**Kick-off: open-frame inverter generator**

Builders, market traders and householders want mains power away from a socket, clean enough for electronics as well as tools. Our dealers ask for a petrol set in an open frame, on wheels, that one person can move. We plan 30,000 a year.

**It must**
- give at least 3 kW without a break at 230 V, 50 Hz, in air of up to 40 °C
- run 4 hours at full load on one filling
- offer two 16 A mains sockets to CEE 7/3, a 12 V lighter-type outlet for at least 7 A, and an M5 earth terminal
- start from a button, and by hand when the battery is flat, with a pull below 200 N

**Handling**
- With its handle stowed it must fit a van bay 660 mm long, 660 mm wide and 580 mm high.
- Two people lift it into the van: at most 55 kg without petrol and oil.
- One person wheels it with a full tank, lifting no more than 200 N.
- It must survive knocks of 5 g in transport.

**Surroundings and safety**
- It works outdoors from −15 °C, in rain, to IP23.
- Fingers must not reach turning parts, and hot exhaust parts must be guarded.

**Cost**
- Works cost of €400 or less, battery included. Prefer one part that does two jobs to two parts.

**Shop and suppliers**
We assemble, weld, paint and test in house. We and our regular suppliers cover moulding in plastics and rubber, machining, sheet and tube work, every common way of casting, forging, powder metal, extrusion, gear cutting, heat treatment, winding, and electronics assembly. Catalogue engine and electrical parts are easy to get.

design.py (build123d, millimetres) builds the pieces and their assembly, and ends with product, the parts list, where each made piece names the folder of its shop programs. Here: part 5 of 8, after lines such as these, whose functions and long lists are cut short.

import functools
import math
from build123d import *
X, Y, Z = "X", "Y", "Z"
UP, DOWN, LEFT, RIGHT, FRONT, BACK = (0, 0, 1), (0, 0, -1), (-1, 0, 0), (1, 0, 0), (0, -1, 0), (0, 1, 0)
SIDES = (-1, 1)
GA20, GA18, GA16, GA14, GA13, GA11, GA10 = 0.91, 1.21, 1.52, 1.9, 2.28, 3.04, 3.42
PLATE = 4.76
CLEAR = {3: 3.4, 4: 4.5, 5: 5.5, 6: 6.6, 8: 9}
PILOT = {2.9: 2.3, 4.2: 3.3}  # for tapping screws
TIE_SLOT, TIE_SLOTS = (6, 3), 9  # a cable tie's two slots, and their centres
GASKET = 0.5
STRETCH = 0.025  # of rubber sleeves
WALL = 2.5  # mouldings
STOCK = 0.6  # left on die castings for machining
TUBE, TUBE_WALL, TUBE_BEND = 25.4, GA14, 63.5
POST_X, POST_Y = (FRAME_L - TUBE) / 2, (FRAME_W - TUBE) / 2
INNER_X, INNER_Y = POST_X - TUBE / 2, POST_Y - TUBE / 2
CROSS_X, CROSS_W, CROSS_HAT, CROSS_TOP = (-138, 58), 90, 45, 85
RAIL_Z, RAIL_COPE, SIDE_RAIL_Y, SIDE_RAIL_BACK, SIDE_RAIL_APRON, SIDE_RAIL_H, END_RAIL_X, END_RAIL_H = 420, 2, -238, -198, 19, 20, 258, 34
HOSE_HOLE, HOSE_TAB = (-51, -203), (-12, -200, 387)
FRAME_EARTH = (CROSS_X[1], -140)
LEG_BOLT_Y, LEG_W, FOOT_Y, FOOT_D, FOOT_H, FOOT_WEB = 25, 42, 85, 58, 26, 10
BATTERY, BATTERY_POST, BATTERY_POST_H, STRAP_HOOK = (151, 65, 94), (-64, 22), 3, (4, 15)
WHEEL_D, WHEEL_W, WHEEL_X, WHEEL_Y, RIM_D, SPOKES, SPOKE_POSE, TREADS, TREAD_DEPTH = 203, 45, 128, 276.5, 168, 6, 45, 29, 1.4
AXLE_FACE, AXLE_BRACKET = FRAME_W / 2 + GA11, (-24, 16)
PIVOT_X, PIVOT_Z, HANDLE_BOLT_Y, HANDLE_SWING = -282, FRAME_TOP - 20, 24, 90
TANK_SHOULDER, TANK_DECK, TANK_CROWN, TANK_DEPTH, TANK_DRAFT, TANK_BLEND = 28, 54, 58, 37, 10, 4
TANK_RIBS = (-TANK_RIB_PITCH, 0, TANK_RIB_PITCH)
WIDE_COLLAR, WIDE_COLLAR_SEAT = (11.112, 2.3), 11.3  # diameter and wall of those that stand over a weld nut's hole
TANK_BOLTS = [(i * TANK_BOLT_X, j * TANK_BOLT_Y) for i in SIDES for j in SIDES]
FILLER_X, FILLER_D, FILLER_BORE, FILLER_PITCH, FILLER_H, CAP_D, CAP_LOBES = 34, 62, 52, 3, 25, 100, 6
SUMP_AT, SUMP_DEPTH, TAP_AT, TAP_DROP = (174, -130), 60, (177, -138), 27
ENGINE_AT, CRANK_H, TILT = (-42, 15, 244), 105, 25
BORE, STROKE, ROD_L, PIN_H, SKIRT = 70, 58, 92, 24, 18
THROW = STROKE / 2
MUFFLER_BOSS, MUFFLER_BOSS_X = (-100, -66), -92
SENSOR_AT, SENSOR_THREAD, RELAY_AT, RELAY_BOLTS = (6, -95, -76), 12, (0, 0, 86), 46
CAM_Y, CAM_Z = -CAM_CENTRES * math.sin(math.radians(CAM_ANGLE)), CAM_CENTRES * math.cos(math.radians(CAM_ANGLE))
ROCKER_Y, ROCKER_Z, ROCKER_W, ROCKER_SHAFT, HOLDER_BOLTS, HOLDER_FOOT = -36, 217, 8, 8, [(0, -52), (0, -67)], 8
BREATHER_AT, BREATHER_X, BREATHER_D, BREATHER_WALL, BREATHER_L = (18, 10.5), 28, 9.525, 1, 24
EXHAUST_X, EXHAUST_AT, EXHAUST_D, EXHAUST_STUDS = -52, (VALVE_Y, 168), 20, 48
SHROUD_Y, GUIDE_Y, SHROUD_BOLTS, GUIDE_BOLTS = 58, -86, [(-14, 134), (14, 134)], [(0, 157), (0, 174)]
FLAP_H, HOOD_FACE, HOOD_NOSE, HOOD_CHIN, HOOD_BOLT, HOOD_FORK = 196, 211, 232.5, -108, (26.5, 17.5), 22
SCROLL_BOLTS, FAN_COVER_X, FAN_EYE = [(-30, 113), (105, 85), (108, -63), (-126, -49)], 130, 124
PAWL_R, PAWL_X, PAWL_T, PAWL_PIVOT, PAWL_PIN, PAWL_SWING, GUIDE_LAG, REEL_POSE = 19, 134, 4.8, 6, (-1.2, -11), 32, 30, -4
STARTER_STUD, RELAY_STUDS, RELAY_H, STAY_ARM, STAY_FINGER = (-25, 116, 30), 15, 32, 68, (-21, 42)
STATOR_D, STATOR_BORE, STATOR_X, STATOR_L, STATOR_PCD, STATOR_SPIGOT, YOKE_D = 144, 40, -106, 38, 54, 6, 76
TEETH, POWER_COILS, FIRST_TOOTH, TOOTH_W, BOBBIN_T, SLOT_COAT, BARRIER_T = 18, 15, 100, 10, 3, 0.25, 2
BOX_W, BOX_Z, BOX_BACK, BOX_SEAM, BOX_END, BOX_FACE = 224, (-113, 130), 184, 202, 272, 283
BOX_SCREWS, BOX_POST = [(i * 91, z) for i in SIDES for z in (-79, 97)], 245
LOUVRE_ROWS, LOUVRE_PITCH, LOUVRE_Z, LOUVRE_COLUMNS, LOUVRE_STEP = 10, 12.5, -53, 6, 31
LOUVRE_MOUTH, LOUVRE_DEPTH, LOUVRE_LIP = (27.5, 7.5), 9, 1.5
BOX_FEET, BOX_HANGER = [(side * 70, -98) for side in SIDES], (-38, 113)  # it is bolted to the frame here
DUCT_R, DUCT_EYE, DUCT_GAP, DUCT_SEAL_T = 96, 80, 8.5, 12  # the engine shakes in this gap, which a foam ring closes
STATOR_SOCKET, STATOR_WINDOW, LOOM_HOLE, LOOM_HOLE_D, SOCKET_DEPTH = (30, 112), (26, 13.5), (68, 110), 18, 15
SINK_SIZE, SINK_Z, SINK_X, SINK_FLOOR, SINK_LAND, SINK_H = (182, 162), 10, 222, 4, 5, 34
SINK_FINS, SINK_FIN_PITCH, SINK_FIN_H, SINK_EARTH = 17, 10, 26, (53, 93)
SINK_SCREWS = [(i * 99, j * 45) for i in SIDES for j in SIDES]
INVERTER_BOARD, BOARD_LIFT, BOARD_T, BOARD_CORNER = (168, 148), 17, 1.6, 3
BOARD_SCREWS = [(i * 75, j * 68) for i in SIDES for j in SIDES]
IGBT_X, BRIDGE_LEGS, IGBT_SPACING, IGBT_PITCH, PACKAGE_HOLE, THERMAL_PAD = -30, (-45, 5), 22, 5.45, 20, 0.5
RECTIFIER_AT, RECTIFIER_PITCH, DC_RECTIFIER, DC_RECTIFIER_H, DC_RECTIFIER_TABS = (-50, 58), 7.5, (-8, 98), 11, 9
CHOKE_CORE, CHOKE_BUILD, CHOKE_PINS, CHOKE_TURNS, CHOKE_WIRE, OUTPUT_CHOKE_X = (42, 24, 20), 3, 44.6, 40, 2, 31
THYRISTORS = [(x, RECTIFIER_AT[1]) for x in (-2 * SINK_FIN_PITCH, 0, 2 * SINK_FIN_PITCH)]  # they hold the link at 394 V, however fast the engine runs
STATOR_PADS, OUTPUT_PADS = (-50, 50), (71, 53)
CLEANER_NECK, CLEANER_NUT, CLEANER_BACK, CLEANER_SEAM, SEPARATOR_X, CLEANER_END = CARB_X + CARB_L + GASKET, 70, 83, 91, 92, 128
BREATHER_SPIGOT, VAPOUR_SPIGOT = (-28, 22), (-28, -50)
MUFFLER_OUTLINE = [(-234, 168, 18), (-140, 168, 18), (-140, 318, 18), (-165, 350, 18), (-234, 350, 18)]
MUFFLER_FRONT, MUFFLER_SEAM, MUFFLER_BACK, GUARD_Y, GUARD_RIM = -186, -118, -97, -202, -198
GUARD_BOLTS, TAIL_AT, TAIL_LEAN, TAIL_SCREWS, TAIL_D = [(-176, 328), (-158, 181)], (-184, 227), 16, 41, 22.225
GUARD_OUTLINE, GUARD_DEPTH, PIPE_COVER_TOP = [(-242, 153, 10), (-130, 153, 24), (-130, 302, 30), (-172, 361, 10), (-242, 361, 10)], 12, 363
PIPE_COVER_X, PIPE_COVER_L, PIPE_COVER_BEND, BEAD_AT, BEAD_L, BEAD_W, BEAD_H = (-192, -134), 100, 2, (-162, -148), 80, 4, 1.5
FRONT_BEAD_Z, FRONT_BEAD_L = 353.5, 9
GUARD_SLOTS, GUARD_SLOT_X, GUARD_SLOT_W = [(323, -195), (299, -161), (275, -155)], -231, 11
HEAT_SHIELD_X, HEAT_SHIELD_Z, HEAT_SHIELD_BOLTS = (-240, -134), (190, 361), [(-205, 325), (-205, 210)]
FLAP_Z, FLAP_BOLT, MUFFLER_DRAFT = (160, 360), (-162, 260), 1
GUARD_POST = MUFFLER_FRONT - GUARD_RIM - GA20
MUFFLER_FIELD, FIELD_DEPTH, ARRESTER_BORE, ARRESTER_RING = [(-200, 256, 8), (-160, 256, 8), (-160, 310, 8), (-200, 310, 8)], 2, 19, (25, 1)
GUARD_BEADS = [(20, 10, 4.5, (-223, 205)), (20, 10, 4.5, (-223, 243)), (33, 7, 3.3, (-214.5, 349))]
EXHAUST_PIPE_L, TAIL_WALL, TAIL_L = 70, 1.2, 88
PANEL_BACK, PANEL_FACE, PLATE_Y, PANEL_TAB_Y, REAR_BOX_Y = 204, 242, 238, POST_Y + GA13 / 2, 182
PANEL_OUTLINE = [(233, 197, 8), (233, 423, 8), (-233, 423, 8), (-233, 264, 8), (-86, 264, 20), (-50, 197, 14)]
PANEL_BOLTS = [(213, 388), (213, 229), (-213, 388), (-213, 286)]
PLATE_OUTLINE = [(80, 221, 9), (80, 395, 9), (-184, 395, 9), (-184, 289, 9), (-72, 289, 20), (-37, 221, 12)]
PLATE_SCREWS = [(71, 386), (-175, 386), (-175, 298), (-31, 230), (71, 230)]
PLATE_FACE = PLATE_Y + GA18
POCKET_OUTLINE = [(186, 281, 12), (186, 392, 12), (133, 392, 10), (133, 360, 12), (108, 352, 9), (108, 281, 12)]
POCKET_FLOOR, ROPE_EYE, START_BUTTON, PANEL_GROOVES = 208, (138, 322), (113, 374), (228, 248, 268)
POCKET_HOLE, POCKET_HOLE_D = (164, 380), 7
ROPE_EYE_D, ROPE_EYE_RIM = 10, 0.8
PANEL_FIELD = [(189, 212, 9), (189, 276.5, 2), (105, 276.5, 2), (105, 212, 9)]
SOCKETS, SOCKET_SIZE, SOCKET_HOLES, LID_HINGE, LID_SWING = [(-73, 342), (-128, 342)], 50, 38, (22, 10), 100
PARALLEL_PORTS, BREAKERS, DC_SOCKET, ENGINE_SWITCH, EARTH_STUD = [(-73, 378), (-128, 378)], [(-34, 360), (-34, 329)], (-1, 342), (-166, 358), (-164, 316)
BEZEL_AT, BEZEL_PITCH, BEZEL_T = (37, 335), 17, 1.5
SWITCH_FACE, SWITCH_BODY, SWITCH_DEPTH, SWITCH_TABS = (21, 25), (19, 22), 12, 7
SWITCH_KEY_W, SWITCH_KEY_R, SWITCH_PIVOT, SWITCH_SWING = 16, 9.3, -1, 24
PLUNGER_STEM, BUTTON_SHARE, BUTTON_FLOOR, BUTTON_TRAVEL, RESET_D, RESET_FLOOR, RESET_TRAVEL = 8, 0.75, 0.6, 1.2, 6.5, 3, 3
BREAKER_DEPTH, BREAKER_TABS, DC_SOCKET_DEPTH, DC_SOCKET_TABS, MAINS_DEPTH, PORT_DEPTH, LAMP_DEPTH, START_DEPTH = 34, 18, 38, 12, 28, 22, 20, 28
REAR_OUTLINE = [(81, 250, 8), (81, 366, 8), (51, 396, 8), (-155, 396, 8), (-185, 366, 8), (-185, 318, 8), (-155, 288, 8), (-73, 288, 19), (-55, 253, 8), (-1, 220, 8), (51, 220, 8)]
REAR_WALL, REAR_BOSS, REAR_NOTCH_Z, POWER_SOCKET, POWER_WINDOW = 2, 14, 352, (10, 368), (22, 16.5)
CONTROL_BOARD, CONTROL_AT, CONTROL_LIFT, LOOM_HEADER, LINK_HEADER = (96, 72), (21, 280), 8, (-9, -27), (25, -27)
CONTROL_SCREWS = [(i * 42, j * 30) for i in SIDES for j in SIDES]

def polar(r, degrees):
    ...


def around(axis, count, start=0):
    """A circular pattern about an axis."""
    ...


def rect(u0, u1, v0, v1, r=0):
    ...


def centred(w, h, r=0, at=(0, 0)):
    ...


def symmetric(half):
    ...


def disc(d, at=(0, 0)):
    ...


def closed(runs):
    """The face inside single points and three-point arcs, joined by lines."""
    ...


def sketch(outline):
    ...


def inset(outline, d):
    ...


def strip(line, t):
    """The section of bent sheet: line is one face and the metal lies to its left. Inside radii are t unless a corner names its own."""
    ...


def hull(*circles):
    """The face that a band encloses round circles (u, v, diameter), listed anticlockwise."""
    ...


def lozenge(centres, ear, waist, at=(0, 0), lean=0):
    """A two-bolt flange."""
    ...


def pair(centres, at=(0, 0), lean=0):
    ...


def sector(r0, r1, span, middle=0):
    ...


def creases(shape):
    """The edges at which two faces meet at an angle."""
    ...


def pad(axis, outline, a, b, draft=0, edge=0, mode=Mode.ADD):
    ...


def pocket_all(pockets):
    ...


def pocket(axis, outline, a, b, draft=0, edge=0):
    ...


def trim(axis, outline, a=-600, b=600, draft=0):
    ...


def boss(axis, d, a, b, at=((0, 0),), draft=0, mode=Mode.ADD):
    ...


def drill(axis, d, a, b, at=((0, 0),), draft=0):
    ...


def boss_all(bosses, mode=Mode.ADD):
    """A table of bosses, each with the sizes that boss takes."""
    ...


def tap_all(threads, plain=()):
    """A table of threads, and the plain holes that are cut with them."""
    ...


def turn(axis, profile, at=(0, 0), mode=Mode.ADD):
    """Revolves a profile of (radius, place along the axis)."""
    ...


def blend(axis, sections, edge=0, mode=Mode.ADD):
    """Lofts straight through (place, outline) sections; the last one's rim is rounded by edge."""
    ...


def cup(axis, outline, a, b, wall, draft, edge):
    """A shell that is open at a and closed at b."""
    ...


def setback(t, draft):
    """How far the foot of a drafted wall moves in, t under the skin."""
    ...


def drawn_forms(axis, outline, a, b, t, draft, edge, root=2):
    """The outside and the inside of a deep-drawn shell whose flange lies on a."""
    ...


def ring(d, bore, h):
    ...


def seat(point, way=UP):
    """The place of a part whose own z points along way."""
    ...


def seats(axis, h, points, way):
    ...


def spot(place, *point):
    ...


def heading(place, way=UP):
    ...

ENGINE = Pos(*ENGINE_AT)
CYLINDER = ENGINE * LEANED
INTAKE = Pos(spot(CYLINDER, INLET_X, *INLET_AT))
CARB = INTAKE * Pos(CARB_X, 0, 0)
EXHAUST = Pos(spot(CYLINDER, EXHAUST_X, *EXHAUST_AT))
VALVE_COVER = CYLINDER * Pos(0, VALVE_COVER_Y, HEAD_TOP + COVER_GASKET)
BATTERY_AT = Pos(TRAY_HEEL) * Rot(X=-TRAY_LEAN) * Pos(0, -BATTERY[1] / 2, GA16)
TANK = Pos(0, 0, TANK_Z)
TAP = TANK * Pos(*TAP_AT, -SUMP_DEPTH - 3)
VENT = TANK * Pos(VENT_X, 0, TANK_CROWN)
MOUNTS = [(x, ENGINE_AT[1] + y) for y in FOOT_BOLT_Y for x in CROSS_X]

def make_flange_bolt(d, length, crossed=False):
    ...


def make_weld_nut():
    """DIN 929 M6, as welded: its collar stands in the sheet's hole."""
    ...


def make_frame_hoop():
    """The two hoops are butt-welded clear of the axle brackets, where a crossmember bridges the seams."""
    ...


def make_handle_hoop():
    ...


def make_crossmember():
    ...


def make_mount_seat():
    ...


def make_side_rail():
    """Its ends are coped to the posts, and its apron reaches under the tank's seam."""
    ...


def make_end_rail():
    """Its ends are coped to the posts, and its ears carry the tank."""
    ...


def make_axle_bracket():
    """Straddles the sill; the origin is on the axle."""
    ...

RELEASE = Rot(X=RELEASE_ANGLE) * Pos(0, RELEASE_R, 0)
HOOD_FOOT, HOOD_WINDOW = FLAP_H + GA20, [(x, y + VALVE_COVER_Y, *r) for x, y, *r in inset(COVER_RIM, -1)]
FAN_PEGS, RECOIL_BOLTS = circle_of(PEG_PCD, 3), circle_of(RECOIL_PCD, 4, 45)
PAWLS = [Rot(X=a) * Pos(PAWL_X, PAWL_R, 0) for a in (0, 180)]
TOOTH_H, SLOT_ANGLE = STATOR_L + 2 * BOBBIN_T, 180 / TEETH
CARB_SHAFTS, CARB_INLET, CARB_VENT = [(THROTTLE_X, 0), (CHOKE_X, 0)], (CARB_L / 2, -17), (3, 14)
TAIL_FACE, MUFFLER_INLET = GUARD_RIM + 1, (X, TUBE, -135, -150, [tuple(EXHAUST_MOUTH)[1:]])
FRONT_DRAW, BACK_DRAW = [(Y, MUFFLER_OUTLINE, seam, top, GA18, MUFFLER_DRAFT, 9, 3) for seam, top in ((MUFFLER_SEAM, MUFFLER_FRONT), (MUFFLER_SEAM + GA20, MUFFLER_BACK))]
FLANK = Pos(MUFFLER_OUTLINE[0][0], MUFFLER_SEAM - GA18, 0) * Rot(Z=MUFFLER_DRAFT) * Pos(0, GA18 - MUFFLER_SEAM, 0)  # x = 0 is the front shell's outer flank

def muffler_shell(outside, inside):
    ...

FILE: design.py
def muffler_front_forms():
    """A sunk field stiffens the front."""
    forms = []
    for t, plain in zip((0, GA18), drawn_forms(*FRONT_DRAW)):
        with BuildPart() as form:
            add(plain)
            pocket(Y, inset(MUFFLER_FIELD, -setback(t, 45)), MUFFLER_FRONT + t, MUFFLER_FRONT + FIELD_DEPTH + t, 45, 2 + t)
        forms.append(form.part)
    return forms


def make_muffler_front():
    with BuildPart() as part:
        muffler_shell(*muffler_front_forms())
        drill(Y, TAIL_D, MUFFLER_FRONT, MUFFLER_SEAM, [TAIL_AT])
        drill(*MUFFLER_INLET)
    return part.part


def make_muffler_back():
    with BuildPart() as part:
        muffler_shell(*drawn_forms(*BACK_DRAW))
    return part.part


def make_muffler_baffle():
    with BuildPart() as part:
        pad(Y, inset(MUFFLER_OUTLINE, -6), MUFFLER_SEAM, MUFFLER_SEAM + GA20)
        drill(Y, TAIL_D, MUFFLER_FRONT, MUFFLER_BACK, [TAIL_AT])
        drill(Y, 6, MUFFLER_FRONT, MUFFLER_BACK, [(-220 + 12 * i, 290 + 12 * j) for i in range(4) for j in range(4)])
    return part.part


def oval_flange(centres, ear, waist, bore, hole, t):
    with BuildPart() as part:
        pad(Z, lozenge(centres, ear, waist), 0, t)
        drill(Z, bore, 0, t)
        drill(Z, hole, 0, t, pair(centres))
    return part.part


def make_exhaust_gasket():
    return oval_flange(EXHAUST_STUDS, 20, 37, EXHAUST_D + 1, CLEAR[8], GA20)


def make_exhaust_flange():
    return oval_flange(EXHAUST_STUDS, 20, 37, TUBE, CLEAR[8], PLATE)


def make_tail_flange():
    return oval_flange(TAIL_SCREWS, 13, 32, TAIL_D, 5, PLATE)


def arrester_blank():
    with BuildPart() as part:
        pad(Z, lozenge(TAIL_SCREWS, 14, 30), 0, GA18)
        boss(Z, 38, 0, GA18)
        fillet(ShapeList(creases(part.part)).filter_by(Axis.Z), 8)
        drill(Z, ARRESTER_BORE, 0, GA18)
        drill(Z, CLEAR[5], 0, GA18, pair(TAIL_SCREWS))
    return part.part


def make_arrester_plate():
    """A ring is raised round its bore."""
    d, rise = ARRESTER_RING
    with BuildPart() as part:
        add(arrester_blank())
        boss(Z, d + 2 * rise, GA18, GA18 + rise, draft=45)
        drill(Z, d + 2 * rise, 0, rise, draft=45)
        drill(Z, ARRESTER_BORE, 0, GA18 + rise)
    return part.part


def make_exhaust_pipe():
    return ring(TUBE, TUBE - 2 * TUBE_WALL, EXHAUST_PIPE_L)


def make_tail_pipe():
    return ring(TAIL_D, TAIL_D - 2 * TAIL_WALL, TAIL_L)


def make_spark_arrester():
    with BuildPart() as part:
        turn(Z, [(0, -40), (7, -40), (9.6, 0), (14, 0), (14, GASKET), (9.1, GASKET), (6.5, -39.5), (0, -39.5)])
        add(oval_flange(TAIL_SCREWS, 13, 32, TAIL_D, CLEAR[5], GASKET))
        with around(Z, 8):
            pocket(Z, rect(4, 12, -0.6, 0.6), -5, -36)
    return part.part


def make_exhaust_shield():
    """Lies between the port's two gaskets, and is turned out in front of the pipe."""
    with BuildPart() as part:
        pad(Z, strip([(-27, -25), (-GA20, -25, 2), (-GA20, 24)][::-1], GA20), -32, 34)
        drill(X, EXHAUST_D + 1, -5, 5)
        drill(X, CLEAR[8], -5, 5, pair(EXHAUST_STUDS, lean=90 - TILT))
    return part.part


MUFFLER_SHELL = MUFFLER_BACK - ENGINE_AT[1] - MUFFLER_BOSS[0]


def make_muffler_bracket():
    """The origin is on the crankcase cover's boss."""
    with BuildPart() as part:
        pad(Z, strip([(-50, MUFFLER_SHELL), (0, MUFFLER_SHELL), (0, 10)], GA13), -9, 22)
        drill(X, CLEAR[6], -5, 5)
    return part.part


def tail_window(margin=0):
    return lozenge(TAIL_SCREWS + 2, 20 + 2 * margin, 48 + 2 * margin, TAIL_AT, TAIL_LEAN)


def guard_form(t):
    """A tray with a raised face, which stands back round both bolts, carries three beads and is dished round the tail pipe; t under the skin."""
    face = [(-237, 164, 6), (-170, 164, 6), (-170, 194, 10), (-142, 194, 6), (-142, 294, 20), (-158, 314, 6), (-189, 314, 6), (-193, 336, 20), (-193, 356.5, 5), (-237, 356.5, 5)]
    with BuildPart() as form:
        pad(Y, inset(GUARD_OUTLINE, t), GUARD_RIM + GUARD_DEPTH + 5, GUARD_RIM + t, 3, 4 - t)
        pad(Y, inset(face, t / 2), GUARD_RIM + t, GUARD_Y + t, 30, 2.5 - t)
        for bead in GUARD_BEADS:
            pad(Y, inset(centred(*bead), setback(t, 45)), GUARD_Y + t, GUARD_Y - BEAD_H + t, 45, 2 - t)
        pocket(Y, tail_window(2 * FIELD_DEPTH + setback(t, 45)), GUARD_Y + t, GUARD_Y + FIELD_DEPTH + t, 45, 1 + t)
    return form.part


GUARD_WINDOWS = [*[hull((GUARD_SLOT_X + GUARD_SLOT_W / 2, z, GUARD_SLOT_W), (end - GUARD_SLOT_W / 2, z, GUARD_SLOT_W)) for z, end in GUARD_SLOTS], tail_window()]


def make_muffler_guard():
    with BuildPart() as part:
        add(guard_form(0))
        trim(Y, centred(1000, 1000), GUARD_Y - 5, GUARD_RIM + GUARD_DEPTH)
        add(guard_form(GA20), mode=Mode.SUBTRACT)
        pocket_all((Y, window, GUARD_Y - 2, GUARD_RIM + 2) for window in GUARD_WINDOWS)
        drill(Y, CLEAR[6], GUARD_Y, GUARD_RIM + 2, GUARD_BOLTS)
    return part.part


def make_heat_shield():
    """Stands off the muffler's top, back and outer flank, between it and the tank, the alternator and a hand at the frame."""
    back, front, (foot, roof) = MUFFLER_BACK + GUARD_POST, MUFFLER_FRONT - 2, HEAT_SHIELD_Z
    (low, high), neck, shoulder = FLAP_Z, back - 13, roof - 13
    tip = spot(FLANK, -GUARD_POST, front - 1, 0)
    with BuildPart() as flap:
        pad(Z, strip([(tip.X, tip.Y), (tip.X - (back - tip.Y) * math.tan(math.radians(MUFFLER_DRAFT)), back, 3), (HEAT_SHIELD_X[0] + 10, back)], GA20), low, high)
        with Locations(FLANK):
            trim(X, [(back + 5, foot), (back + 5, shoulder), (neck, shoulder, 3), (neck, high, 6), (front, high, 6), (front, low, 6), (neck, low, 6), (neck, foot, 3)])
    with BuildPart() as part:
        pad(X, strip([(front, roof), (back, roof, 3), (back, foot)], GA20), *HEAT_SHIELD_X)
        fillet(part.edges().filter_by(Axis.Z).group_by(Axis.Y)[0], 6)
        add(flap.part)
        pocket(Y, rect(-150, 0, 0, 206, 6), back - 1, back + 2)  # the muffler's bracket passes here
        drill(Y, CLEAR[6], back, back + GA20, HEAT_SHIELD_BOLTS)
        with Locations(FLANK):
            drill(X, CLEAR[6], 0, -2 * GUARD_POST, [FLAP_BOLT])
    return part.part


def pipe_cover_angle():
    left, right = PIPE_COVER_X
    with BuildPart() as part:
        pad(X, strip([(GUARD_RIM, 315), (GUARD_RIM, PIPE_COVER_TOP, PIPE_COVER_BEND), (GUARD_RIM + PIPE_COVER_L, PIPE_COVER_TOP)], GA20), left, right)
        trim(Y, [(left, 390), (left, 338, 20), (-187, 317, 7), (-164, 317, 7), (-154, 330, 20), (-145, 347, 30), (right, 359, 3), (right, 390)])
        drill(Y, CLEAR[6], GUARD_Y, GUARD_RIM + 2, GUARD_BOLTS[:1])
    return part.part


def make_pipe_cover():
    """Pressed beads stiffen its roof and its front."""
    bead, front_bead = (inset(centred(BEAD_W, length, 0.4 * BEAD_W, at), -BEAD_H) for length, at in ((BEAD_L, BEAD_AT), (FRONT_BEAD_L, (BEAD_AT[0], FRONT_BEAD_Z))))
    with BuildPart() as part:
        add(pipe_cover_angle())
        pad(Z, bead, PIPE_COVER_TOP + GA20, PIPE_COVER_TOP + GA20 + BEAD_H, 45)
        pocket(Z, bead, PIPE_COVER_TOP, PIPE_COVER_TOP + BEAD_H, 45)
        pad(Y, front_bead, GUARD_RIM - GA20, GUARD_RIM - GA20 - BEAD_H, 45)
        pocket(Y, front_bead, GUARD_RIM, GUARD_RIM - BEAD_H, 45)
    return part.part


# ---------------------------------------------------------------- inverter

BOX_OUTLINE = rect(-BOX_W / 2, BOX_W / 2, *BOX_Z, 24)
SINK_POSTS = [(y, z + SINK_Z) for y, z in SINK_SCREWS]
BOX_BOLTS, DUCT_FOOT, DUCT_FLANGE = [*BOX_FEET, BOX_HANGER], FAN_COVER_X + GA18 + DUCT_GAP, 3
ROPE_HOLE = (Y, 23, 110, 55, [(159.5, 56)], 1)  # the rope runs straight from eyelet to eyelet through its middle
DUCT_ROOM = [(0, DUCT_FOOT), (DUCT_EYE, DUCT_FOOT), (DUCT_EYE + 0.2, DUCT_FOOT + WALL), (DUCT_R - WALL, DUCT_FOOT + WALL, 1), (DUCT_R + 1 - WALL, BOX_BACK + WALL), (0, BOX_BACK + WALL)]
BOX_DRAINS = [(X, centred(12, 8, at=at), BOX_SEAM, BOX_SEAM + WALL, 2) for at in pair(100, (0, BOX_Z[0]))]
LOUVRES = [Pos(0, LOUVRE_STEP * (i - (LOUVRE_COLUMNS - 1) / 2), LOUVRE_Z + LOUVRE_PITCH * j) for i in range(LOUVRE_COLUMNS) for j in range(LOUVRE_ROWS)]
IGBTS = [(IGBT_X, y + side * IGBT_SPACING / 2) for y in BRIDGE_LEGS for side in SIDES]
IGBT_SCREWS, THYRISTOR_SCREWS = [(x - PACKAGE_HOLE, y) for x, y in IGBTS], [(x, y - PACKAGE_HOLE) for x, y in THYRISTORS]
PACKAGE_SCREWS = [*IGBT_SCREWS, (RECTIFIER_AT[0], RECTIFIER_AT[1] - PACKAGE_HOLE), *THYRISTOR_SCREWS]
CHOKES = [(OUTPUT_CHOKE_X, y) for y in BRIDGE_LEGS]
SINK_SEAT = [(-68, -68, 5), (-31, -68, 5), (-31, 28, 5), (32, 28, 5), (32, 56, 5), (-68, 56, 5)]
SINK_TAPS = [(Z, 3, SINK_LAND, SINK_LAND - 8, PACKAGE_SCREWS), (Z, 3, BOARD_LIFT, BOARD_LIFT - 8, BOARD_SCREWS),
             (Z, 5, SINK_FLOOR, SINK_FLOOR - 11.5, [DC_RECTIFIER, SINK_EARTH])]


def screw_posts(top, at):
    """Hollow posts on the tray's floor, for tapping screws."""
    boss(X, 11, BOX_BACK + 1, top, at, 1)
    drill(X, 7, BOX_BACK, top - 17, at, 1)
    drill(X, PILOT[4.2] + 0.15, top, top - 15, at, 0.6)


def make_inverter_base():
    """A tray that is bolted to the frame; its round duct stands free round the recoil starter and leads the air to the fan."""
    with BuildPart() as part:
        cup(X, BOX_OUTLINE, BOX_SEAM, BOX_BACK, WALL, 1.5, 5)
        turn(X, [(0, DUCT_FOOT), (DUCT_R, DUCT_FOOT, 2), (DUCT_R + 1, BOX_BACK, 1.3), (DUCT_R + 2.5, BOX_BACK), (DUCT_R + 2.5, BOX_BACK + 1), (0, BOX_BACK + 1)])
        turn(X, DUCT_ROOM, mode=Mode.SUBTRACT)
        screw_posts(BOX_POST, BOX_SCREWS)
        for y, z in SINK_POSTS:  # gussets, and a web to the wall
            blend(X, [(BOX_BACK + 1, centred(2.6, 44, at=(y, z))), (SINK_X - 1, centred(1.6, 12, at=(y, z)))])
            pad(X, rect(y, math.copysign(BOX_W / 2 - 1.5, y), z - 1.1, z + 1.1), BOX_BACK + WALL, BOX_SEAM - 1, 1)
        screw_posts(SINK_X, SINK_POSTS)
        boss(X, 18, BOX_BACK + 1, BOX_BACK + DUCT_FLANGE, BOX_BOLTS, 2)
        drill(X, WIDE_COLLAR_SEAT, BOX_BACK + DUCT_FLANGE, BOX_BACK, BOX_BOLTS)
        drill(X, 22, DUCT_FOOT, DUCT_FOOT + WALL, RECOIL_BOLTS)  # clear the recoil starter's bolts
        drill(*ROPE_HOLE)
        drill(X, LOOM_HOLE_D, BOX_BACK, BOX_BACK + WALL, [LOOM_HOLE])
        pocket(X, centred(*STATOR_WINDOW, at=STATOR_SOCKET), BOX_BACK, BOX_BACK + WALL)
    return part.part


def make_duct_seal():
    """Stuck to the duct's flange, and squeezed by three tenths against the recoil starter's"""
    with BuildPart() as part:
        boss(X, 2 * DUCT_R, -DUCT_SEAL_T / 2, DUCT_SEAL_T / 2)
        drill(X, 2 * DUCT_EYE, -DUCT_SEAL_T, DUCT_SEAL_T)
        drill(X, 16, -DUCT_SEAL_T, DUCT_SEAL_T, RECOIL_BOLTS)
    return part.part


def inverter_form(t):
    with BuildPart() as form:
        pad(X, inset(BOX_OUTLINE, t), BOX_SEAM, BOX_END - t, 1.5, 5 - t)
        pad(X, inset(rect(8 - BOX_W / 2, BOX_W / 2 - 8, BOX_Z[0] + 12, BOX_Z[1] - 8, 18), t), BOX_END - t, BOX_FACE - t, 15, 4 - t)
    return form.part


def louvre_rooms():
    """The mouth over one blade and the throat under the next, which meet where the mould's halves shut off."""
    (width, height), back = LOUVRE_MOUTH, BOX_FACE - LOUVRE_DEPTH
    shut_off = lambda x: (x, height / 2 - (BOX_FACE - x) / 20)
    with BuildPart() as mouth:
        pad(X, centred(width, 3 * LOUVRE_PITCH), BOX_FACE, back, 1)
        trim(Y, [(BOX_FACE, -height / 2), shut_off(BOX_FACE), shut_off(back + LOUVRE_LIP), (back + LOUVRE_LIP, 2)])
    with BuildPart() as throat:
        pad(X, centred(width + 1, 3 * LOUVRE_PITCH), back, BOX_FACE, 1)
        trim(Y, [shut_off(back), shut_off(BOX_FACE - 1.2), (BOX_FACE - 3.5, 8.7), (back, 13)])
    return mouth.part, throat.part


def make_inverter_cover():
    """Each blade of its grille rises inward to a lip as high as the mouth, so that no rain has a straight way in; what the air carries drains at the seam."""
    half, foot, top = LOUVRE_STEP * LOUVRE_COLUMNS / 2 + 1, LOUVRE_Z - 5.7, LOUVRE_Z + LOUVRE_PITCH * (LOUVRE_ROWS - 1) + 8.5
    mouth, throat = louvre_rooms()
    with BuildPart() as part:
        add(inverter_form(0))
        add(inverter_form(WALL), mode=Mode.SUBTRACT)
        boss(X, 16.5, BOX_FACE - 2, BOX_POST, BOX_SCREWS, 1)
        drill(X, 12, BOX_FACE, BOX_POST + WALL, BOX_SCREWS, 1)
        drill(X, CLEAR[4], BOX_FACE, BOX_POST, BOX_SCREWS)
        blend(X, [(BOX_FACE - 1, rect(-half, half, foot, top)), (BOX_FACE - LOUVRE_DEPTH, rect(0.2 - half, half - 0.2, LOUVRE_Z + 0.5, top - 0.2))])
        pocket_all(BOX_DRAINS)
        with Locations(*LOUVRES):
            add(mouth + throat, mode=Mode.SUBTRACT)
    return part.part


def heat_sink_casting():
    """A finned tray in which the board is potted, with a shelf for the 12 V outlet's rectifier."""
    with BuildPart() as part:
        pad(Z, centred(*SINK_SIZE, 8), 0, SINK_H, 1)
        for x, y in SINK_SCREWS:
            pad(Z, centred(24, 14, 6, (x - math.copysign(5.5, x), y)), 0, SINK_FLOOR, 3)
        pad(Z, centred(36, 38, 3, (DC_RECTIFIER[0], DC_RECTIFIER[1] - 3)), 0, SINK_FLOOR, 3)
        pad(Z, centred(13, 27, 6, (SINK_EARTH[0], SINK_EARTH[1] - 7)), 0, SINK_FLOOR, 3)
        pocket(Z, inset(centred(*SINK_SIZE, 8), 3), SINK_H, SINK_FLOOR, 1.7, 1.5)
        pad(Z, SINK_SEAT, SINK_FLOOR, SINK_LAND + STOCK, 5)
        with GridLocations(SINK_FIN_PITCH, 1, SINK_FINS, 1):
            pad(Z, centred(3.6, SINK_SIZE[1] - 12, 1.5), 0, -SINK_FIN_H, 1.8)
        boss(Z, 7.5, SINK_FLOOR, BOARD_LIFT, BOARD_SCREWS, 2)
        boss(Z, 7, 0, -7, PACKAGE_SCREWS, 3)
        boss(Z, 9.5, 0, -12, [DC_RECTIFIER, SINK_EARTH], 1.5)
        drill(Z, 5, SINK_FLOOR, 0, SINK_SCREWS, 3)
    return part.part


def make_heat_sink():
    with BuildPart() as part:
        add(heat_sink_casting())
        pocket(Z, SINK_SEAT, SINK_LAND + STOCK, SINK_LAND)
        tap_all(SINK_TAPS)
    return part.part


def pin_row(count, pitch):
    return [(0, pitch * (k - (count - 1) / 2)) for k in range(count)]


def make_power_package(body, pins, pitch):
    """It lies on its back; the leads are bent up to the board at x = 0."""
    width, length, height = body
    with BuildPart() as part:
        pad(Z, rect(-5 - length, -5, -width / 2, width / 2, 0.5), 0, height, edge=0.4)
        for x, y in pin_row(pins, pitch):
            pad(Y, strip([(-5, 2.4), (0.3, 2.4), (0.3, BOARD_LIFT - 2)], 0.6), y - 0.55, y + 0.55)
        drill(Z, 3.6, 0, height, [(-PACKAGE_HOLE, 0)])
    return part.part


def make_thermal_pad():
    with BuildPart() as part:
        pad(Z, rect(IGBT_X - 31, IGBT_X - 1, IGBTS[0][1] - 12, IGBTS[-1][1] + 11.5, 3), 0, THERMAL_PAD)
        drill(Z, 3.2, 0, THERMAL_PAD, IGBT_SCREWS)
    return part.part


def make_thyristor_pad():
    (left, y), right = THYRISTORS[0], THYRISTORS[-1][0]
    with BuildPart() as part:
        pad(Z, rect(left - 12, right + 12, y - 30, y - 1, 3), 0, THERMAL_PAD)
        drill(Z, 3.2, 0, THERMAL_PAD, THYRISTOR_SCREWS)
    return part.part


def make_dc_rectifier():
    """KBPC case with four tabs of 6.3."""
    with BuildPart() as part:
        pad(Z, centred(28.5, 28.5, 3), 0, DC_RECTIFIER_H)
        with GridLocations(2 * DC_RECTIFIER_TABS, 2 * DC_RECTIFIER_TABS, 2, 2):
            pad(Z, centred(6.3, 0.8), DC_RECTIFIER_H, DC_RECTIFIER_H + 11)
        drill(Z, 5.3, 0, DC_RECTIFIER_H)
    return part.part


def choke_section(outside=0, inside=0, ends=0):
    d, bore, h = CHOKE_CORE
    return rect(bore / 2 - inside, d / 2 + outside, CHOKE_BUILD - ends, CHOKE_BUILD + h + ends, 2 + outside)


def make_choke_core():
    with BuildPart() as part:
        turn(Z, choke_section())
    return part.part


def make_choke_winding():
    with BuildPart() as part:
        turn(Z, choke_section(2.5, 4.5, CHOKE_BUILD))
        boss(Z, CHOKE_WIRE, 2 * CHOKE_BUILD, -2 * BOARD_T, pair(CHOKE_PINS))
        turn(Z, choke_section(ends=0.4), mode=Mode.SUBTRACT)  # the wire bows over the core's faces
        pocket(Z, sector(CHOKE_CORE[0] / 2 - 1, CHOKE_PINS, 3, 8), CHOKE_BUILD + 3, CHOKE_CORE[2])  # the gap beside the first turn
    return part.part


def bare_board(size, screws):
    pad(Z, centred(*size, BOARD_CORNER), 0, BOARD_T)
    drill(Z, 3.2, 0, BOARD_T, screws)


def make_inverter_board():
    with BuildPart() as part:
        bare_board(INVERTER_BOARD, BOARD_SCREWS)
        with Locations(*IGBTS, *[Pos(at) * Rot(Z=90) for at in THYRISTORS]):
            drill(Z, 1.5, 0, BOARD_T, pin_row(3, IGBT_PITCH))
        with Locations(Pos(RECTIFIER_AT) * Rot(Z=90)):
            drill(Z, 1.4, 0, BOARD_T, pin_row(5, RECTIFIER_PITCH))
        with Locations(*CHOKES):
            drill(Z, CHOKE_WIRE + 0.3, 0, BOARD_T, pair(CHOKE_PINS))
        drill(Z, 2.15, 0, BOARD_T, [STATOR_PADS, *pair(15.6, STATOR_PADS)])
        drill(Z, 3, 0, BOARD_T, pair(8.8, OUTPUT_PADS))
    return part.part


def make_control_board():
    with BuildPart() as part:
        bare_board(CONTROL_BOARD, CONTROL_SCREWS)
    return part.part

# ---------------------------------------------------------------- control panel

TAB_NOTCH = (Y, centred(18.6, 29.6), PANEL_BACK, PANEL_TAB_Y, 4)
TAB_NOTCHES = [Pos(math.copysign(INNER_X, x), 0, z) for x, z in PANEL_BOLTS]  # the frame's tabs enter here


def panel_form(t):
    """The fascia with its crest, t under the skin: a name band, a brow and three caps in line with the tank's ribs."""
    band = lambda half, top, lean, r: inset(symmetric([(half, 410, r), (half - lean, top, r)]), t)
    with BuildPart() as crest:
        blend(Y, [(PANEL_BACK, band(196, 463, 10, 6)), (220 - t, band(188, 460, 10, 5))], 3 - t)
        blend(Y, [(PANEL_BACK, band(180, 461, 14, 6)), (226 - t / 2, band(176, 457, 14, 5)), (235.5 - t, band(173, 426, 5, 4))])
        with Locations(*[(x, 0, 0) for x in TANK_RIBS]):
            blend(Y, [(PANEL_BACK, band(45, 479, 11, 13)), (216 - t / 2, band(44, 477, 11, 12)), (225 - t, band(43, 459, 9, 8))])
    with BuildPart() as form:
        pad(Y, inset(PANEL_OUTLINE, t), PANEL_BACK, PANEL_FACE - t, 1.5, 6 - t)
        pocket(Y, inset(PLATE_OUTLINE, -1 - t), PANEL_FACE, PLATE_Y - t, 5)
        pocket(Y, inset(PANEL_FIELD, -t), PANEL_FACE, PANEL_FACE - 1 - t, 20)
        pocket(Y, inset(POCKET_OUTLINE, -t), PANEL_FACE, POCKET_FLOOR - t, 2, 3 + t)
        drill(Y, 18 + 2 * t, PANEL_FACE, PANEL_TAB_Y + WALL - t, PANEL_BOLTS, 2)
        with Locations(*[(147, 0, z) for z in PANEL_GROOVES]):
            pocket(Y, centred(66 + 2 * t, 9 + 2 * t, 4 + t), PANEL_FACE, PANEL_FACE - 4 - t, 10)
        add(crest.part)
    return form.part


def make_fascia():
    with BuildPart() as part:
        add(panel_form(0))
        pad(Y, sketch(inset(POCKET_OUTLINE, -3.5)) - sketch(POCKET_OUTLINE), PANEL_FACE, PANEL_FACE + 1.2)  # bead round the rope pocket
        with BuildPart(mode=Mode.SUBTRACT):
            pad(Y, inset(PLATE_OUTLINE, 5), PLATE_Y, PLATE_Y - WALL)
            drill(Y, 15, PLATE_Y, PLATE_Y - WALL, PLATE_SCREWS)
            boss_all([(Y, CLEAR[4], PLATE_Y, PLATE_Y - WALL, PLATE_SCREWS), (Y, WIDE_COLLAR_SEAT, PANEL_BACK, PANEL_FACE, PANEL_BOLTS),
                      (Y, ROPE_EYE_D, PANEL_BACK, PANEL_FACE, [ROPE_EYE]), (Y, POCKET_HOLE_D, PANEL_BACK, PANEL_FACE, [POCKET_HOLE]), (Y, 19.2, PANEL_FACE - WALL, PANEL_FACE, [START_BUTTON])])
            with Locations(*TAB_NOTCHES):
                pad(*TAB_NOTCH)
        add(panel_form(WALL), mode=Mode.SUBTRACT)
    return part.part


def make_fascia_eyelet():
    """Keeps the rope from sawing the fascia; its rim is rolled over behind"""
    r, back = ROPE_EYE_D / 2, -WALL - ROPE_EYE_RIM
    with BuildPart() as part:
        turn(Y, [(r - 1, ROPE_EYE_RIM, 0.8), (r + 2.5, ROPE_EYE_RIM), (r + 2.5, 0), (r, 0), (r, -WALL), (r + 1.2, -WALL), (r + 1.2, back, 0.5), (r - 1, back, 0.8)])
    return part.part


BEZEL_PLACES = [(0, BEZEL_PITCH * k) for k in range(-2, 3)]
BEZEL_HOLES = [(BEZEL_AT[0] + x, BEZEL_AT[1] + z) for x, z in BEZEL_PLACES]
SOCKET_CORNERS = [(i * SOCKET_HOLES / 2, j * SOCKET_HOLES / 2) for i in SIDES for j in SIDES]
SOCKET_SCREWS = [(x + u, z + v) for x, z in SOCKETS for u, v in SOCKET_CORNERS]


def make_panel_plate():
    with BuildPart() as part:
        pad(Y, PLATE_OUTLINE, PLATE_Y, PLATE_FACE)
        for d, places in ((CLEAR[4], PLATE_SCREWS), (44.5, SOCKETS), (PILOT[2.9], SOCKET_SCREWS), (12.2, PARALLEL_PORTS), (11.2, BREAKERS), (27.2, [DC_SOCKET]),
                          (5.2, [EARTH_STUD]), (8.2, BEZEL_HOLES)):
            drill(Y, d, PLATE_Y, PLATE_FACE, places)
        pocket(Y, inset(centred(*SWITCH_BODY, at=ENGINE_SWITCH), -0.1), PLATE_Y, PLATE_FACE)
    return part.part


CONTROL_POSTS = [(CONTROL_AT[0] + x, CONTROL_AT[1] - y) for x, y in CONTROL_SCREWS]
REAR_RIM, REAR_FLOOR = PLATE_Y - WALL, REAR_BOX_Y + REAR_WALL
REAR_NOTCH = (Y, centred(16, 13, at=(REAR_OUTLINE[0][0], REAR_NOTCH_Z)), REAR_RIM, REAR_RIM - 16, 3)  # for the start button's lead
# Under each plug stands a post to which its loom is tied: the middle of its top, and its length
TIE_POSTS = [*[((CONTROL_AT[0] + x, CONTROL_AT[1] - y - 8.5), 29) for x, y in (LOOM_HEADER, LINK_HEADER)], ((POWER_SOCKET[0], POWER_SOCKET[1] - 11), 42)]


def make_rear_box():
    with BuildPart() as part:
        pad(Y, REAR_OUTLINE, REAR_RIM, REAR_BOX_Y, 1, 4)
        pad(Y, inset(PLATE_OUTLINE, -2.5), REAR_RIM, REAR_RIM - REAR_WALL)
        pocket(Y, inset(REAR_OUTLINE, REAR_WALL), REAR_RIM, REAR_FLOOR, 1, 4 - REAR_WALL)
        boss(Y, 8.6, REAR_RIM, REAR_RIM - REAR_BOSS, PLATE_SCREWS, 0.6)
        drill(Y, PILOT[4.2] + 0.15, REAR_RIM, REAR_RIM - REAR_BOSS, PLATE_SCREWS, 0.6)
        boss(Y, 6.4, REAR_FLOOR - 1, REAR_FLOOR + CONTROL_LIFT, CONTROL_POSTS, 1)
        drill(Y, PILOT[2.9] + 0.1, REAR_FLOOR + CONTROL_LIFT, REAR_FLOOR - 0.6, CONTROL_POSTS, 0.6)
        for (x, z), length in TIE_POSTS:
            tee = [(x + u, z + v) for u, v in ((4.5, 0), (-4.5, 0), (-4.5, -2), (-1, -2), (-1, -8), (1, -8), (1, -2), (4.5, -2))]
            pad(Y, tee, REAR_BOX_Y, REAR_BOX_Y - length, 0.55)
        pocket(*REAR_NOTCH)
        pocket(Y, centred(*POWER_WINDOW, at=POWER_SOCKET), REAR_BOX_Y, REAR_FLOOR)
        for (x, y), width in ((LOOM_HEADER, 31), (LINK_HEADER, 16)):
            pocket(Y, centred(width, 14, 1, (CONTROL_AT[0] + x, CONTROL_AT[1] - y)), REAR_BOX_Y, REAR_FLOOR)
    return part.part


def make_panel_socket(window, wall, plug, depth):
    """Takes a crimp plug; its barbs catch behind the wall."""
    half = window[0] / 2
    with BuildPart() as part:
        pad(Y, inset(centred(*window), -1.5), -2, 0)
        pad(Y, centred(*window), 0, SOCKET_DEPTH)
        pad(Z, symmetric([(half + 0.6, wall), (half, wall + 4)]), -2, 2)
        pocket(Y, centred(*plug), -2, depth - 2)
    return part.part


# Panel fittings: y points out of the panel from the face that they sit on.

MAINS_TERMINALS, MAINS_ENTRIES, PORT_ENTRIES = {"N": 14, "L": 0, "PE": -14}, 7, 5


def push_on_tabs(depth, centres):
    for at in pair(centres, lean=90):
        pad(Y, centred(6.3, 0.8, at=at), -depth, -depth - 8)


def make_mains_socket():
    """CEE 7/3: a well of 39 x 17.5, two contacts for pins of 4.8 at 19."""
    with BuildPart() as part:
        pad(Y, centred(SOCKET_SIZE, SOCKET_SIZE, 5), 0, 4, edge=1)
        boss(Y, 44, 7, -MAINS_DEPTH - 3)
        for side in SIDES:
            pad(X, hull((3, LID_HINGE[0], 6), (LID_HINGE[1], LID_HINGE[0], 6)), side * 10.2, side * 15)
        drill(Y, 39, 7, -10.5)
        drill(Y, 5.2, -10.5, -30, pair(19))
        drill(Y, 4.6, -MAINS_DEPTH - 3, -MAINS_DEPTH, [at for z in MAINS_TERMINALS.values() for at in pair(MAINS_ENTRIES, (0, z))])
        drill(Y, 3.2, 0, 4, SOCKET_CORNERS)
        drill(X, 2.6, -15, 15, [LID_HINGE[::-1]])
    return part.part


def make_socket_lid():
    with BuildPart() as part:
        pad(Y, disc(47.5), 7, 13, 5, 3)
        trim(Y, rect(-30, 30, -30, 18))
        pad(X, hull((10, 15, 5.6), (LID_HINGE[1], LID_HINGE[0], 5.6)), -10, 10)
        boss(X, 2.5, -15, 15, [LID_HINGE[::-1]])
        pad(Y, centred(14, 8, 2, (0, -25)), 9, 11)
    return part.part


def make_dc_socket():
    """Lighter type, bore 21."""
    with BuildPart() as part:
        turn(Y, [(0, -DC_SOCKET_DEPTH), (12, -DC_SOCKET_DEPTH), (12, -14), (13.5, -14), (13.5, 0), (16.5, 0), (16.5, 2), (10.5, 2), (10.5, -33), (0, -33)])
        push_on_tabs(DC_SOCKET_DEPTH, DC_SOCKET_TABS)
    return part.part


def make_dc_cap():
    with BuildPart() as part:
        turn(Y, [(8.5, -4), (10.5, -4), (10.5, 2), (17, 2), (17, 6, 2), (0, 6), (0, 3), (8.5, 3)])
        pad(Y, rect(-6, 6, -28, 23, 3), 3, 5)
    return part.part


def make_parallel_port():
    with BuildPart() as part:
        pad(Y, centred(33, 17, 3), 0, 9, 3, 2)
        boss(Y, 12, 0, -PORT_DEPTH)
        drill(Y, 8, 9, 4)
        drill(Y, 4, 4, -16)
    return part.part


def plunger_room(cap, floor, face, travel):
    """A button's recess from floor to face, and the room in which its stem's collar travels."""
    lip = floor - PLUNGER_STEM + travel
    turn(Y, [(0, face), (cap / 2 + 0.15, face), (cap / 2 + 0.15, floor), (1.6, floor), (1.6, lip), (2.5, lip), (2.5, floor - PLUNGER_STEM - 1.3), (0, floor - PLUNGER_STEM - 1.3)], mode=Mode.SUBTRACT)


def make_plunger(cap, height):
    """The moving part of a push button or breaker; its cap stands on y = 0."""
    with BuildPart() as part:
        turn(Y, [(0, height), (cap / 2, height, 0.8), (cap / 2, 0), (1.5, 0), (1.5, -PLUNGER_STEM), (2.3, -PLUNGER_STEM), (2.3, -PLUNGER_STEM - 1), (0, -PLUNGER_STEM - 1)])
    return part.part


def make_breaker():
    with BuildPart() as part:
        pad(Y, centred(14, 28, 2), -GA18, -BREAKER_DEPTH)
        push_on_tabs(BREAKER_DEPTH, BREAKER_TABS)
        boss(Y, 11, -GA18, 7)
        plunger_room(RESET_D, RESET_FLOOR, 7, RESET_TRAVEL)
    return part.part


def make_engine_switch():
    """Its barbs catch behind the plate."""
    half = SWITCH_BODY[1] / 2
    with BuildPart() as part:
        pad(Y, centred(*SWITCH_FACE, 1), 0, 2, edge=0.6)
        pad(Y, centred(*SWITCH_BODY), 0, -SWITCH_DEPTH)
        pad(X, [(y, z) for z, y in symmetric([(half + 0.6, -GA18), (half, -GA18 - 5)])], -3, 3)
        pocket(Y, centred(SWITCH_KEY_W + 0.4, 2 * SWITCH_KEY_R + 0.6), 2, SWITCH_PIVOT - SWITCH_KEY_R * math.sin(math.radians(SWITCH_SWING)))
        drill(X, 2.1, -SWITCH_BODY[0] / 2 + 0.4, SWITCH_BODY[0] / 2 - 0.4, [(SWITCH_PIVOT, 0)])
        with Locations(*pair(SWITCH_TABS)):
            pad(Y, centred(0.8, 4.8), -SWITCH_DEPTH, -SWITCH_DEPTH - 5)
    return part.part


def make_switch_key():
    """The engine switch's rocker, about its pivot: its upper end is pressed in, and it stops on the well's floor both ways."""
    r = SWITCH_KEY_R
    with BuildPart() as part:
        with Locations(Rot(X=SWITCH_SWING / 2)):
            pad(X, closed([[polar(r, a) for a in (40, 70, 90 + SWITCH_SWING / 2)], [(0, 0)], [polar(r, -a) for a in (90 + SWITCH_SWING / 2, 70, 40)], [polar(r, -39), (5.2, 0), polar(r, 39)]]),
                -SWITCH_KEY_W / 2, SWITCH_KEY_W / 2)
        boss(X, 2, -SWITCH_BODY[0] / 2 + 0.5, SWITCH_BODY[0] / 2 - 0.5)
    return part.part


def make_bezel():
    with BuildPart() as part:
        pad(Y, centred(21, 85, 2), 0, BEZEL_T)
        drill(Y, 8.2, 0, BEZEL_T, BEZEL_PLACES)
    return part.part


def make_panel_device(thread, head, depth, proud):
    """A lamp with a threaded neck."""
    with BuildPart() as part:
        turn(Y, [(0, -depth), (thread / 2, -depth), (thread / 2, 0), (head / 2, 0), (head / 2, 2, 0.8), (0.38 * head, 2), (0.38 * head, proud, 1), (0, proud)])
    return part.part


def make_push_button(thread, head, depth):
    with BuildPart() as part:
        turn(Y, [(0, -depth), (thread / 2, -depth), (thread / 2, 0), (head / 2, 0), (head / 2, 2, 0.8), (0, 2)])
        plunger_room(BUTTON_SHARE * head, BUTTON_FLOOR, 2, BUTTON_TRAVEL)
    return part.part


def make_starter_relay():
    with BuildPart() as part:
        pad(Z, lozenge(RELAY_BOLTS, 14, 26), 0, 1.5)
        pad(Z, disc(28), 1.5, RELAY_H, edge=1)
        boss(Z, 6, RELAY_H, RELAY_H + 10, pair(RELAY_STUDS, lean=90))
        drill(Z, CLEAR[5], 0, 1.5, pair(RELAY_BOLTS))
    return part.part


def make_loom_stay():
    """Under one of the relay's bolts; the stator leads are tied to its arm and the starter lead to its finger"""
    x, y = STAY_FINGER
    with BuildPart() as part:
        pad(Z, [(6, -6, 4), (6, STAY_ARM + 10, 4), (-6, STAY_ARM + 10, 4), (-6, y + 5, 3), (x - 9, y + 5, 4), (x - 9, y - 5, 4), (-6, y - 5, 3), (-6, -6, 4)], 0, GA16)
        drill(Z, CLEAR[5], 0, GA16)
        drill(Z, 4, 0, GA16, [(x - 4, y)])
        with Locations(*pair(TIE_SLOTS, (0, STAY_ARM), 90)):
            pocket(Z, centred(*TIE_SLOT, 1), 0, GA16)
    return part.part


def make_terminal_boot():
    """Pushed onto an M6 stud; it is open toward x, where the lug leaves."""
    with BuildPart() as part:
        pad(Z, hull((0, 0, 14.5), (12, 0, 11)), 3, 12, 2, 2)
        pocket(Z, hull((0, 0, 12), (20, 0, 7.5)), 3, 7.5)
        drill(Z, 6 * (1 - STRETCH), 3, 10)
    return part.part


def make_fuse_holder():
    """A capped holder for a blade fuse, on a steel ear."""
    with BuildPart() as part:
        pad(Z, rect(-6, 6, -6, 30, 3), 0, GA20)
        pad(Z, rect(-5, 7, 14, 42, 3), GA20, 16)
        pad(Z, rect(-6, 8, 13, 43, 4), 16, 28, 2, 2)
        drill(Z, CLEAR[5], 0, GA20)
    return part.part


# ---------------------------------------------------------------- assembly

def each(part, places, on=Location()):
    return [on * place * part for place in places]


def on_panel(points, lift=0):
    return [Pos(x, PLATE_FACE + lift, z) for x, z in points]


TURNED = [Rot(Z=0), Rot(Z=180)]
FILLER = TANK * Pos(FILLER_X, 0, TANK_CROWN)
GRIP_AT = (ROPE_EYE[0], POCKET_FLOOR + ROPE_EYE_RIM, ROPE_EYE[1])
BORE_WAY, ACROSS_BORE = heading(CYLINDER), heading(CYLINDER, BACK)
FUEL_WAY = [spot(TAP, -14, 0, -TAP_DROP), spot(TAP, -32, 0, -TAP_DROP), (90, -127, 328), spot(CARB, CARB_INLET[0], 29.5, 20), spot(CARB, CARB_INLET[0], 29.5, -11)]
VENT_WAY = [spot(VENT, 0, -19, 12), spot(VENT, 0, -70, 12), (HOSE_HOLE[0], -165, 483), (*HOSE_HOLE, 450), (*HOSE_HOLE, 405), (-20, -222, 408), (82, -222, 408),
            (90, -212, 350), (74, -206, 270), spot(INTAKE, 56, *VAPOUR_SPIGOT), spot(INTAKE, CLEANER_BACK - 1, *VAPOUR_SPIGOT)]
BREATHER_WAY = [spot(VALVE_COVER, 41, *BREATHER_AT), spot(VALVE_COVER, 57, *BREATHER_AT), (45, -197, 325), spot(INTAKE, 66, *BREATHER_SPIGOT), spot(INTAKE, CLEANER_BACK - 1, *BREATHER_SPIGOT)]
VENT_BENDS, BREATHER_BENDS = (400, 80, 55, 12, 30, 24, 150, 14, 12), (14, 36, 14)
BOWL_VENT_WAY = [spot(CARB, CARB_VENT[0], -23, CARB_VENT[1]), spot(CARB, CARB_VENT[0], -54, CARB_VENT[1]), (2, -212, 308), spot(Pos(HOSE_TAB), 11, -4.8, -30), spot(Pos(HOSE_TAB), 11, -4.8, 12)]

if __name__ == "__main__":
    weld_nut, to_247 = make_weld_nut(), make_power_package((16, 21, 5), 3, IGBT_PITCH)
    leg_bolts, feet = (pair(2 * y, (CROSS_X[0], 0), 90) for y in (LEG_BOLT_Y, FOOT_Y))
    wheels = [Pos(WHEEL_X, side * WHEEL_Y, WHEEL_D / 2) * Rot(X=-90 * side) * Rot(Z=SPOKE_POSE if side < 0 else 0) for side in SIDES]
    axles = [Pos(WHEEL_X, side * AXLE_FACE, WHEEL_D / 2) * Rot(X=-90 * side) * Rot(Z=90 + 90 * side) for side in SIDES]
    pivot = Pos(PIVOT_X, 0, PIVOT_Z)
    big_end_at, piston_at = CYLINDER * Pos(0, 0, THROW), CYLINDER * Pos(0, 0, THROW + ROD_L)
    cam_at, rocker_at = CYLINDER * Pos(0, CAM_Y, CAM_Z), CYLINDER * Pos(0, ROCKER_Y, ROCKER_Z)
    keyed, release_at, recoil_at = CYLINDER * Rot(X=90), cam_at * RELEASE, ENGINE * Rot(X=REEL_POSE)
    pawls = [recoil_at * place for place in PAWLS]
    stator_at = ENGINE * Plane.YZ.offset(STATOR_X - STATOR_L / 2).location
    teeth = [stator_at * Rot(Z=FIRST_TOOTH + k * 360 / TEETH) for k in range(TEETH)]
    slots = [tooth * Rot(Z=SLOT_ANGLE) for tooth in teeth]
    exhaust_studs = pair(EXHAUST_STUDS, lean=90 - TILT)
    exhaust_at = EXHAUST * Plane.YZ.offset(-3 * GA20).location * Rot(Z=90 - TILT)
    tail_at = Pos(TAIL_AT[0], TAIL_FACE, TAIL_AT[1]) * Rot(X=90) * Rot(Z=TAIL_LEAN)
    muffler_boss, flap_post = ENGINE * Pos(MUFFLER_BOSS_X, *MUFFLER_BOSS), FLANK * seat((0, *FLAP_BOLT), LEFT)
    relay_studs = [ENGINE * Pos(RELAY_AT) * Pos(*p, RELAY_H) for p in pair(RELAY_STUDS, lean=-90)]
    battery_studs = [BATTERY_AT * Pos(BATTERY_POST[0], side * BATTERY_POST[1], BATTERY[2] + BATTERY_POST_H) for side in SIDES]
    starter_stud = ENGINE * Pos(STARTER_STUD)
    hood_seats = [CYLINDER * seats(Y, GUIDE_Y - GA20, GUIDE_BOLTS, FRONT)[1], CYLINDER * Pos(*HOOD_BOLT, HOOD_FOOT)]
    lead_stay_at = CYLINDER * Pos(SHROUD_BOLTS[1][0], SHROUD_Y + GA20, SHROUD_BOLTS[1][1])
    sink_at = ENGINE * Pos(0, 0, SINK_Z) * Plane.YZ.offset(SINK_X).location
    control_at = Pos(CONTROL_AT[0], REAR_FLOOR + CONTROL_LIFT, CONTROL_AT[1]) * Rot(X=-90)
    relay_feet = [ENGINE * Pos(RELAY_AT) * Pos(*p, 1.5) for p in pair(RELAY_BOLTS)]

    assembly = Compound(children=[
        make_frame_hoop(),  # Frame hoop-1
        Rot(Z=180) * make_handle_hoop(),  # Handle hoop-1
        *each(make_crossmember(), [Pos(x, 0, CROSS_TOP) for x in CROSS_X]),  # Crossmember
        *each(make_mount_seat(), seats(Z, CROSS_TOP, MOUNTS, UP)),  # Mount seat
        Pos(0, SIDE_RAIL_Y, RAIL_Z) * make_side_rail(),  # Side rail-1
        *each(make_end_rail(), TURNED, Pos(0, 0, RAIL_Z)),  # End rail
        *each(weld_nut, seats(Z, RAIL_Z - GA16, TANK_BOLTS, DOWN)),  # Rail weld nut
        *each(weld_nut, seats(Z, CROSS_TOP - GA14, [FRAME_EARTH], DOWN)),  # Earth weld nut
        *each(make_flange_bolt(6, 12), seats(Z, CROSS_TOP, [FRAME_EARTH], UP)),  # Frame earth bolt
        *each(make_axle_bracket(), [Pos(WHEEL_X, side * POST_Y, WHEEL_D / 2) for side in SIDES]),  # Axle bracket
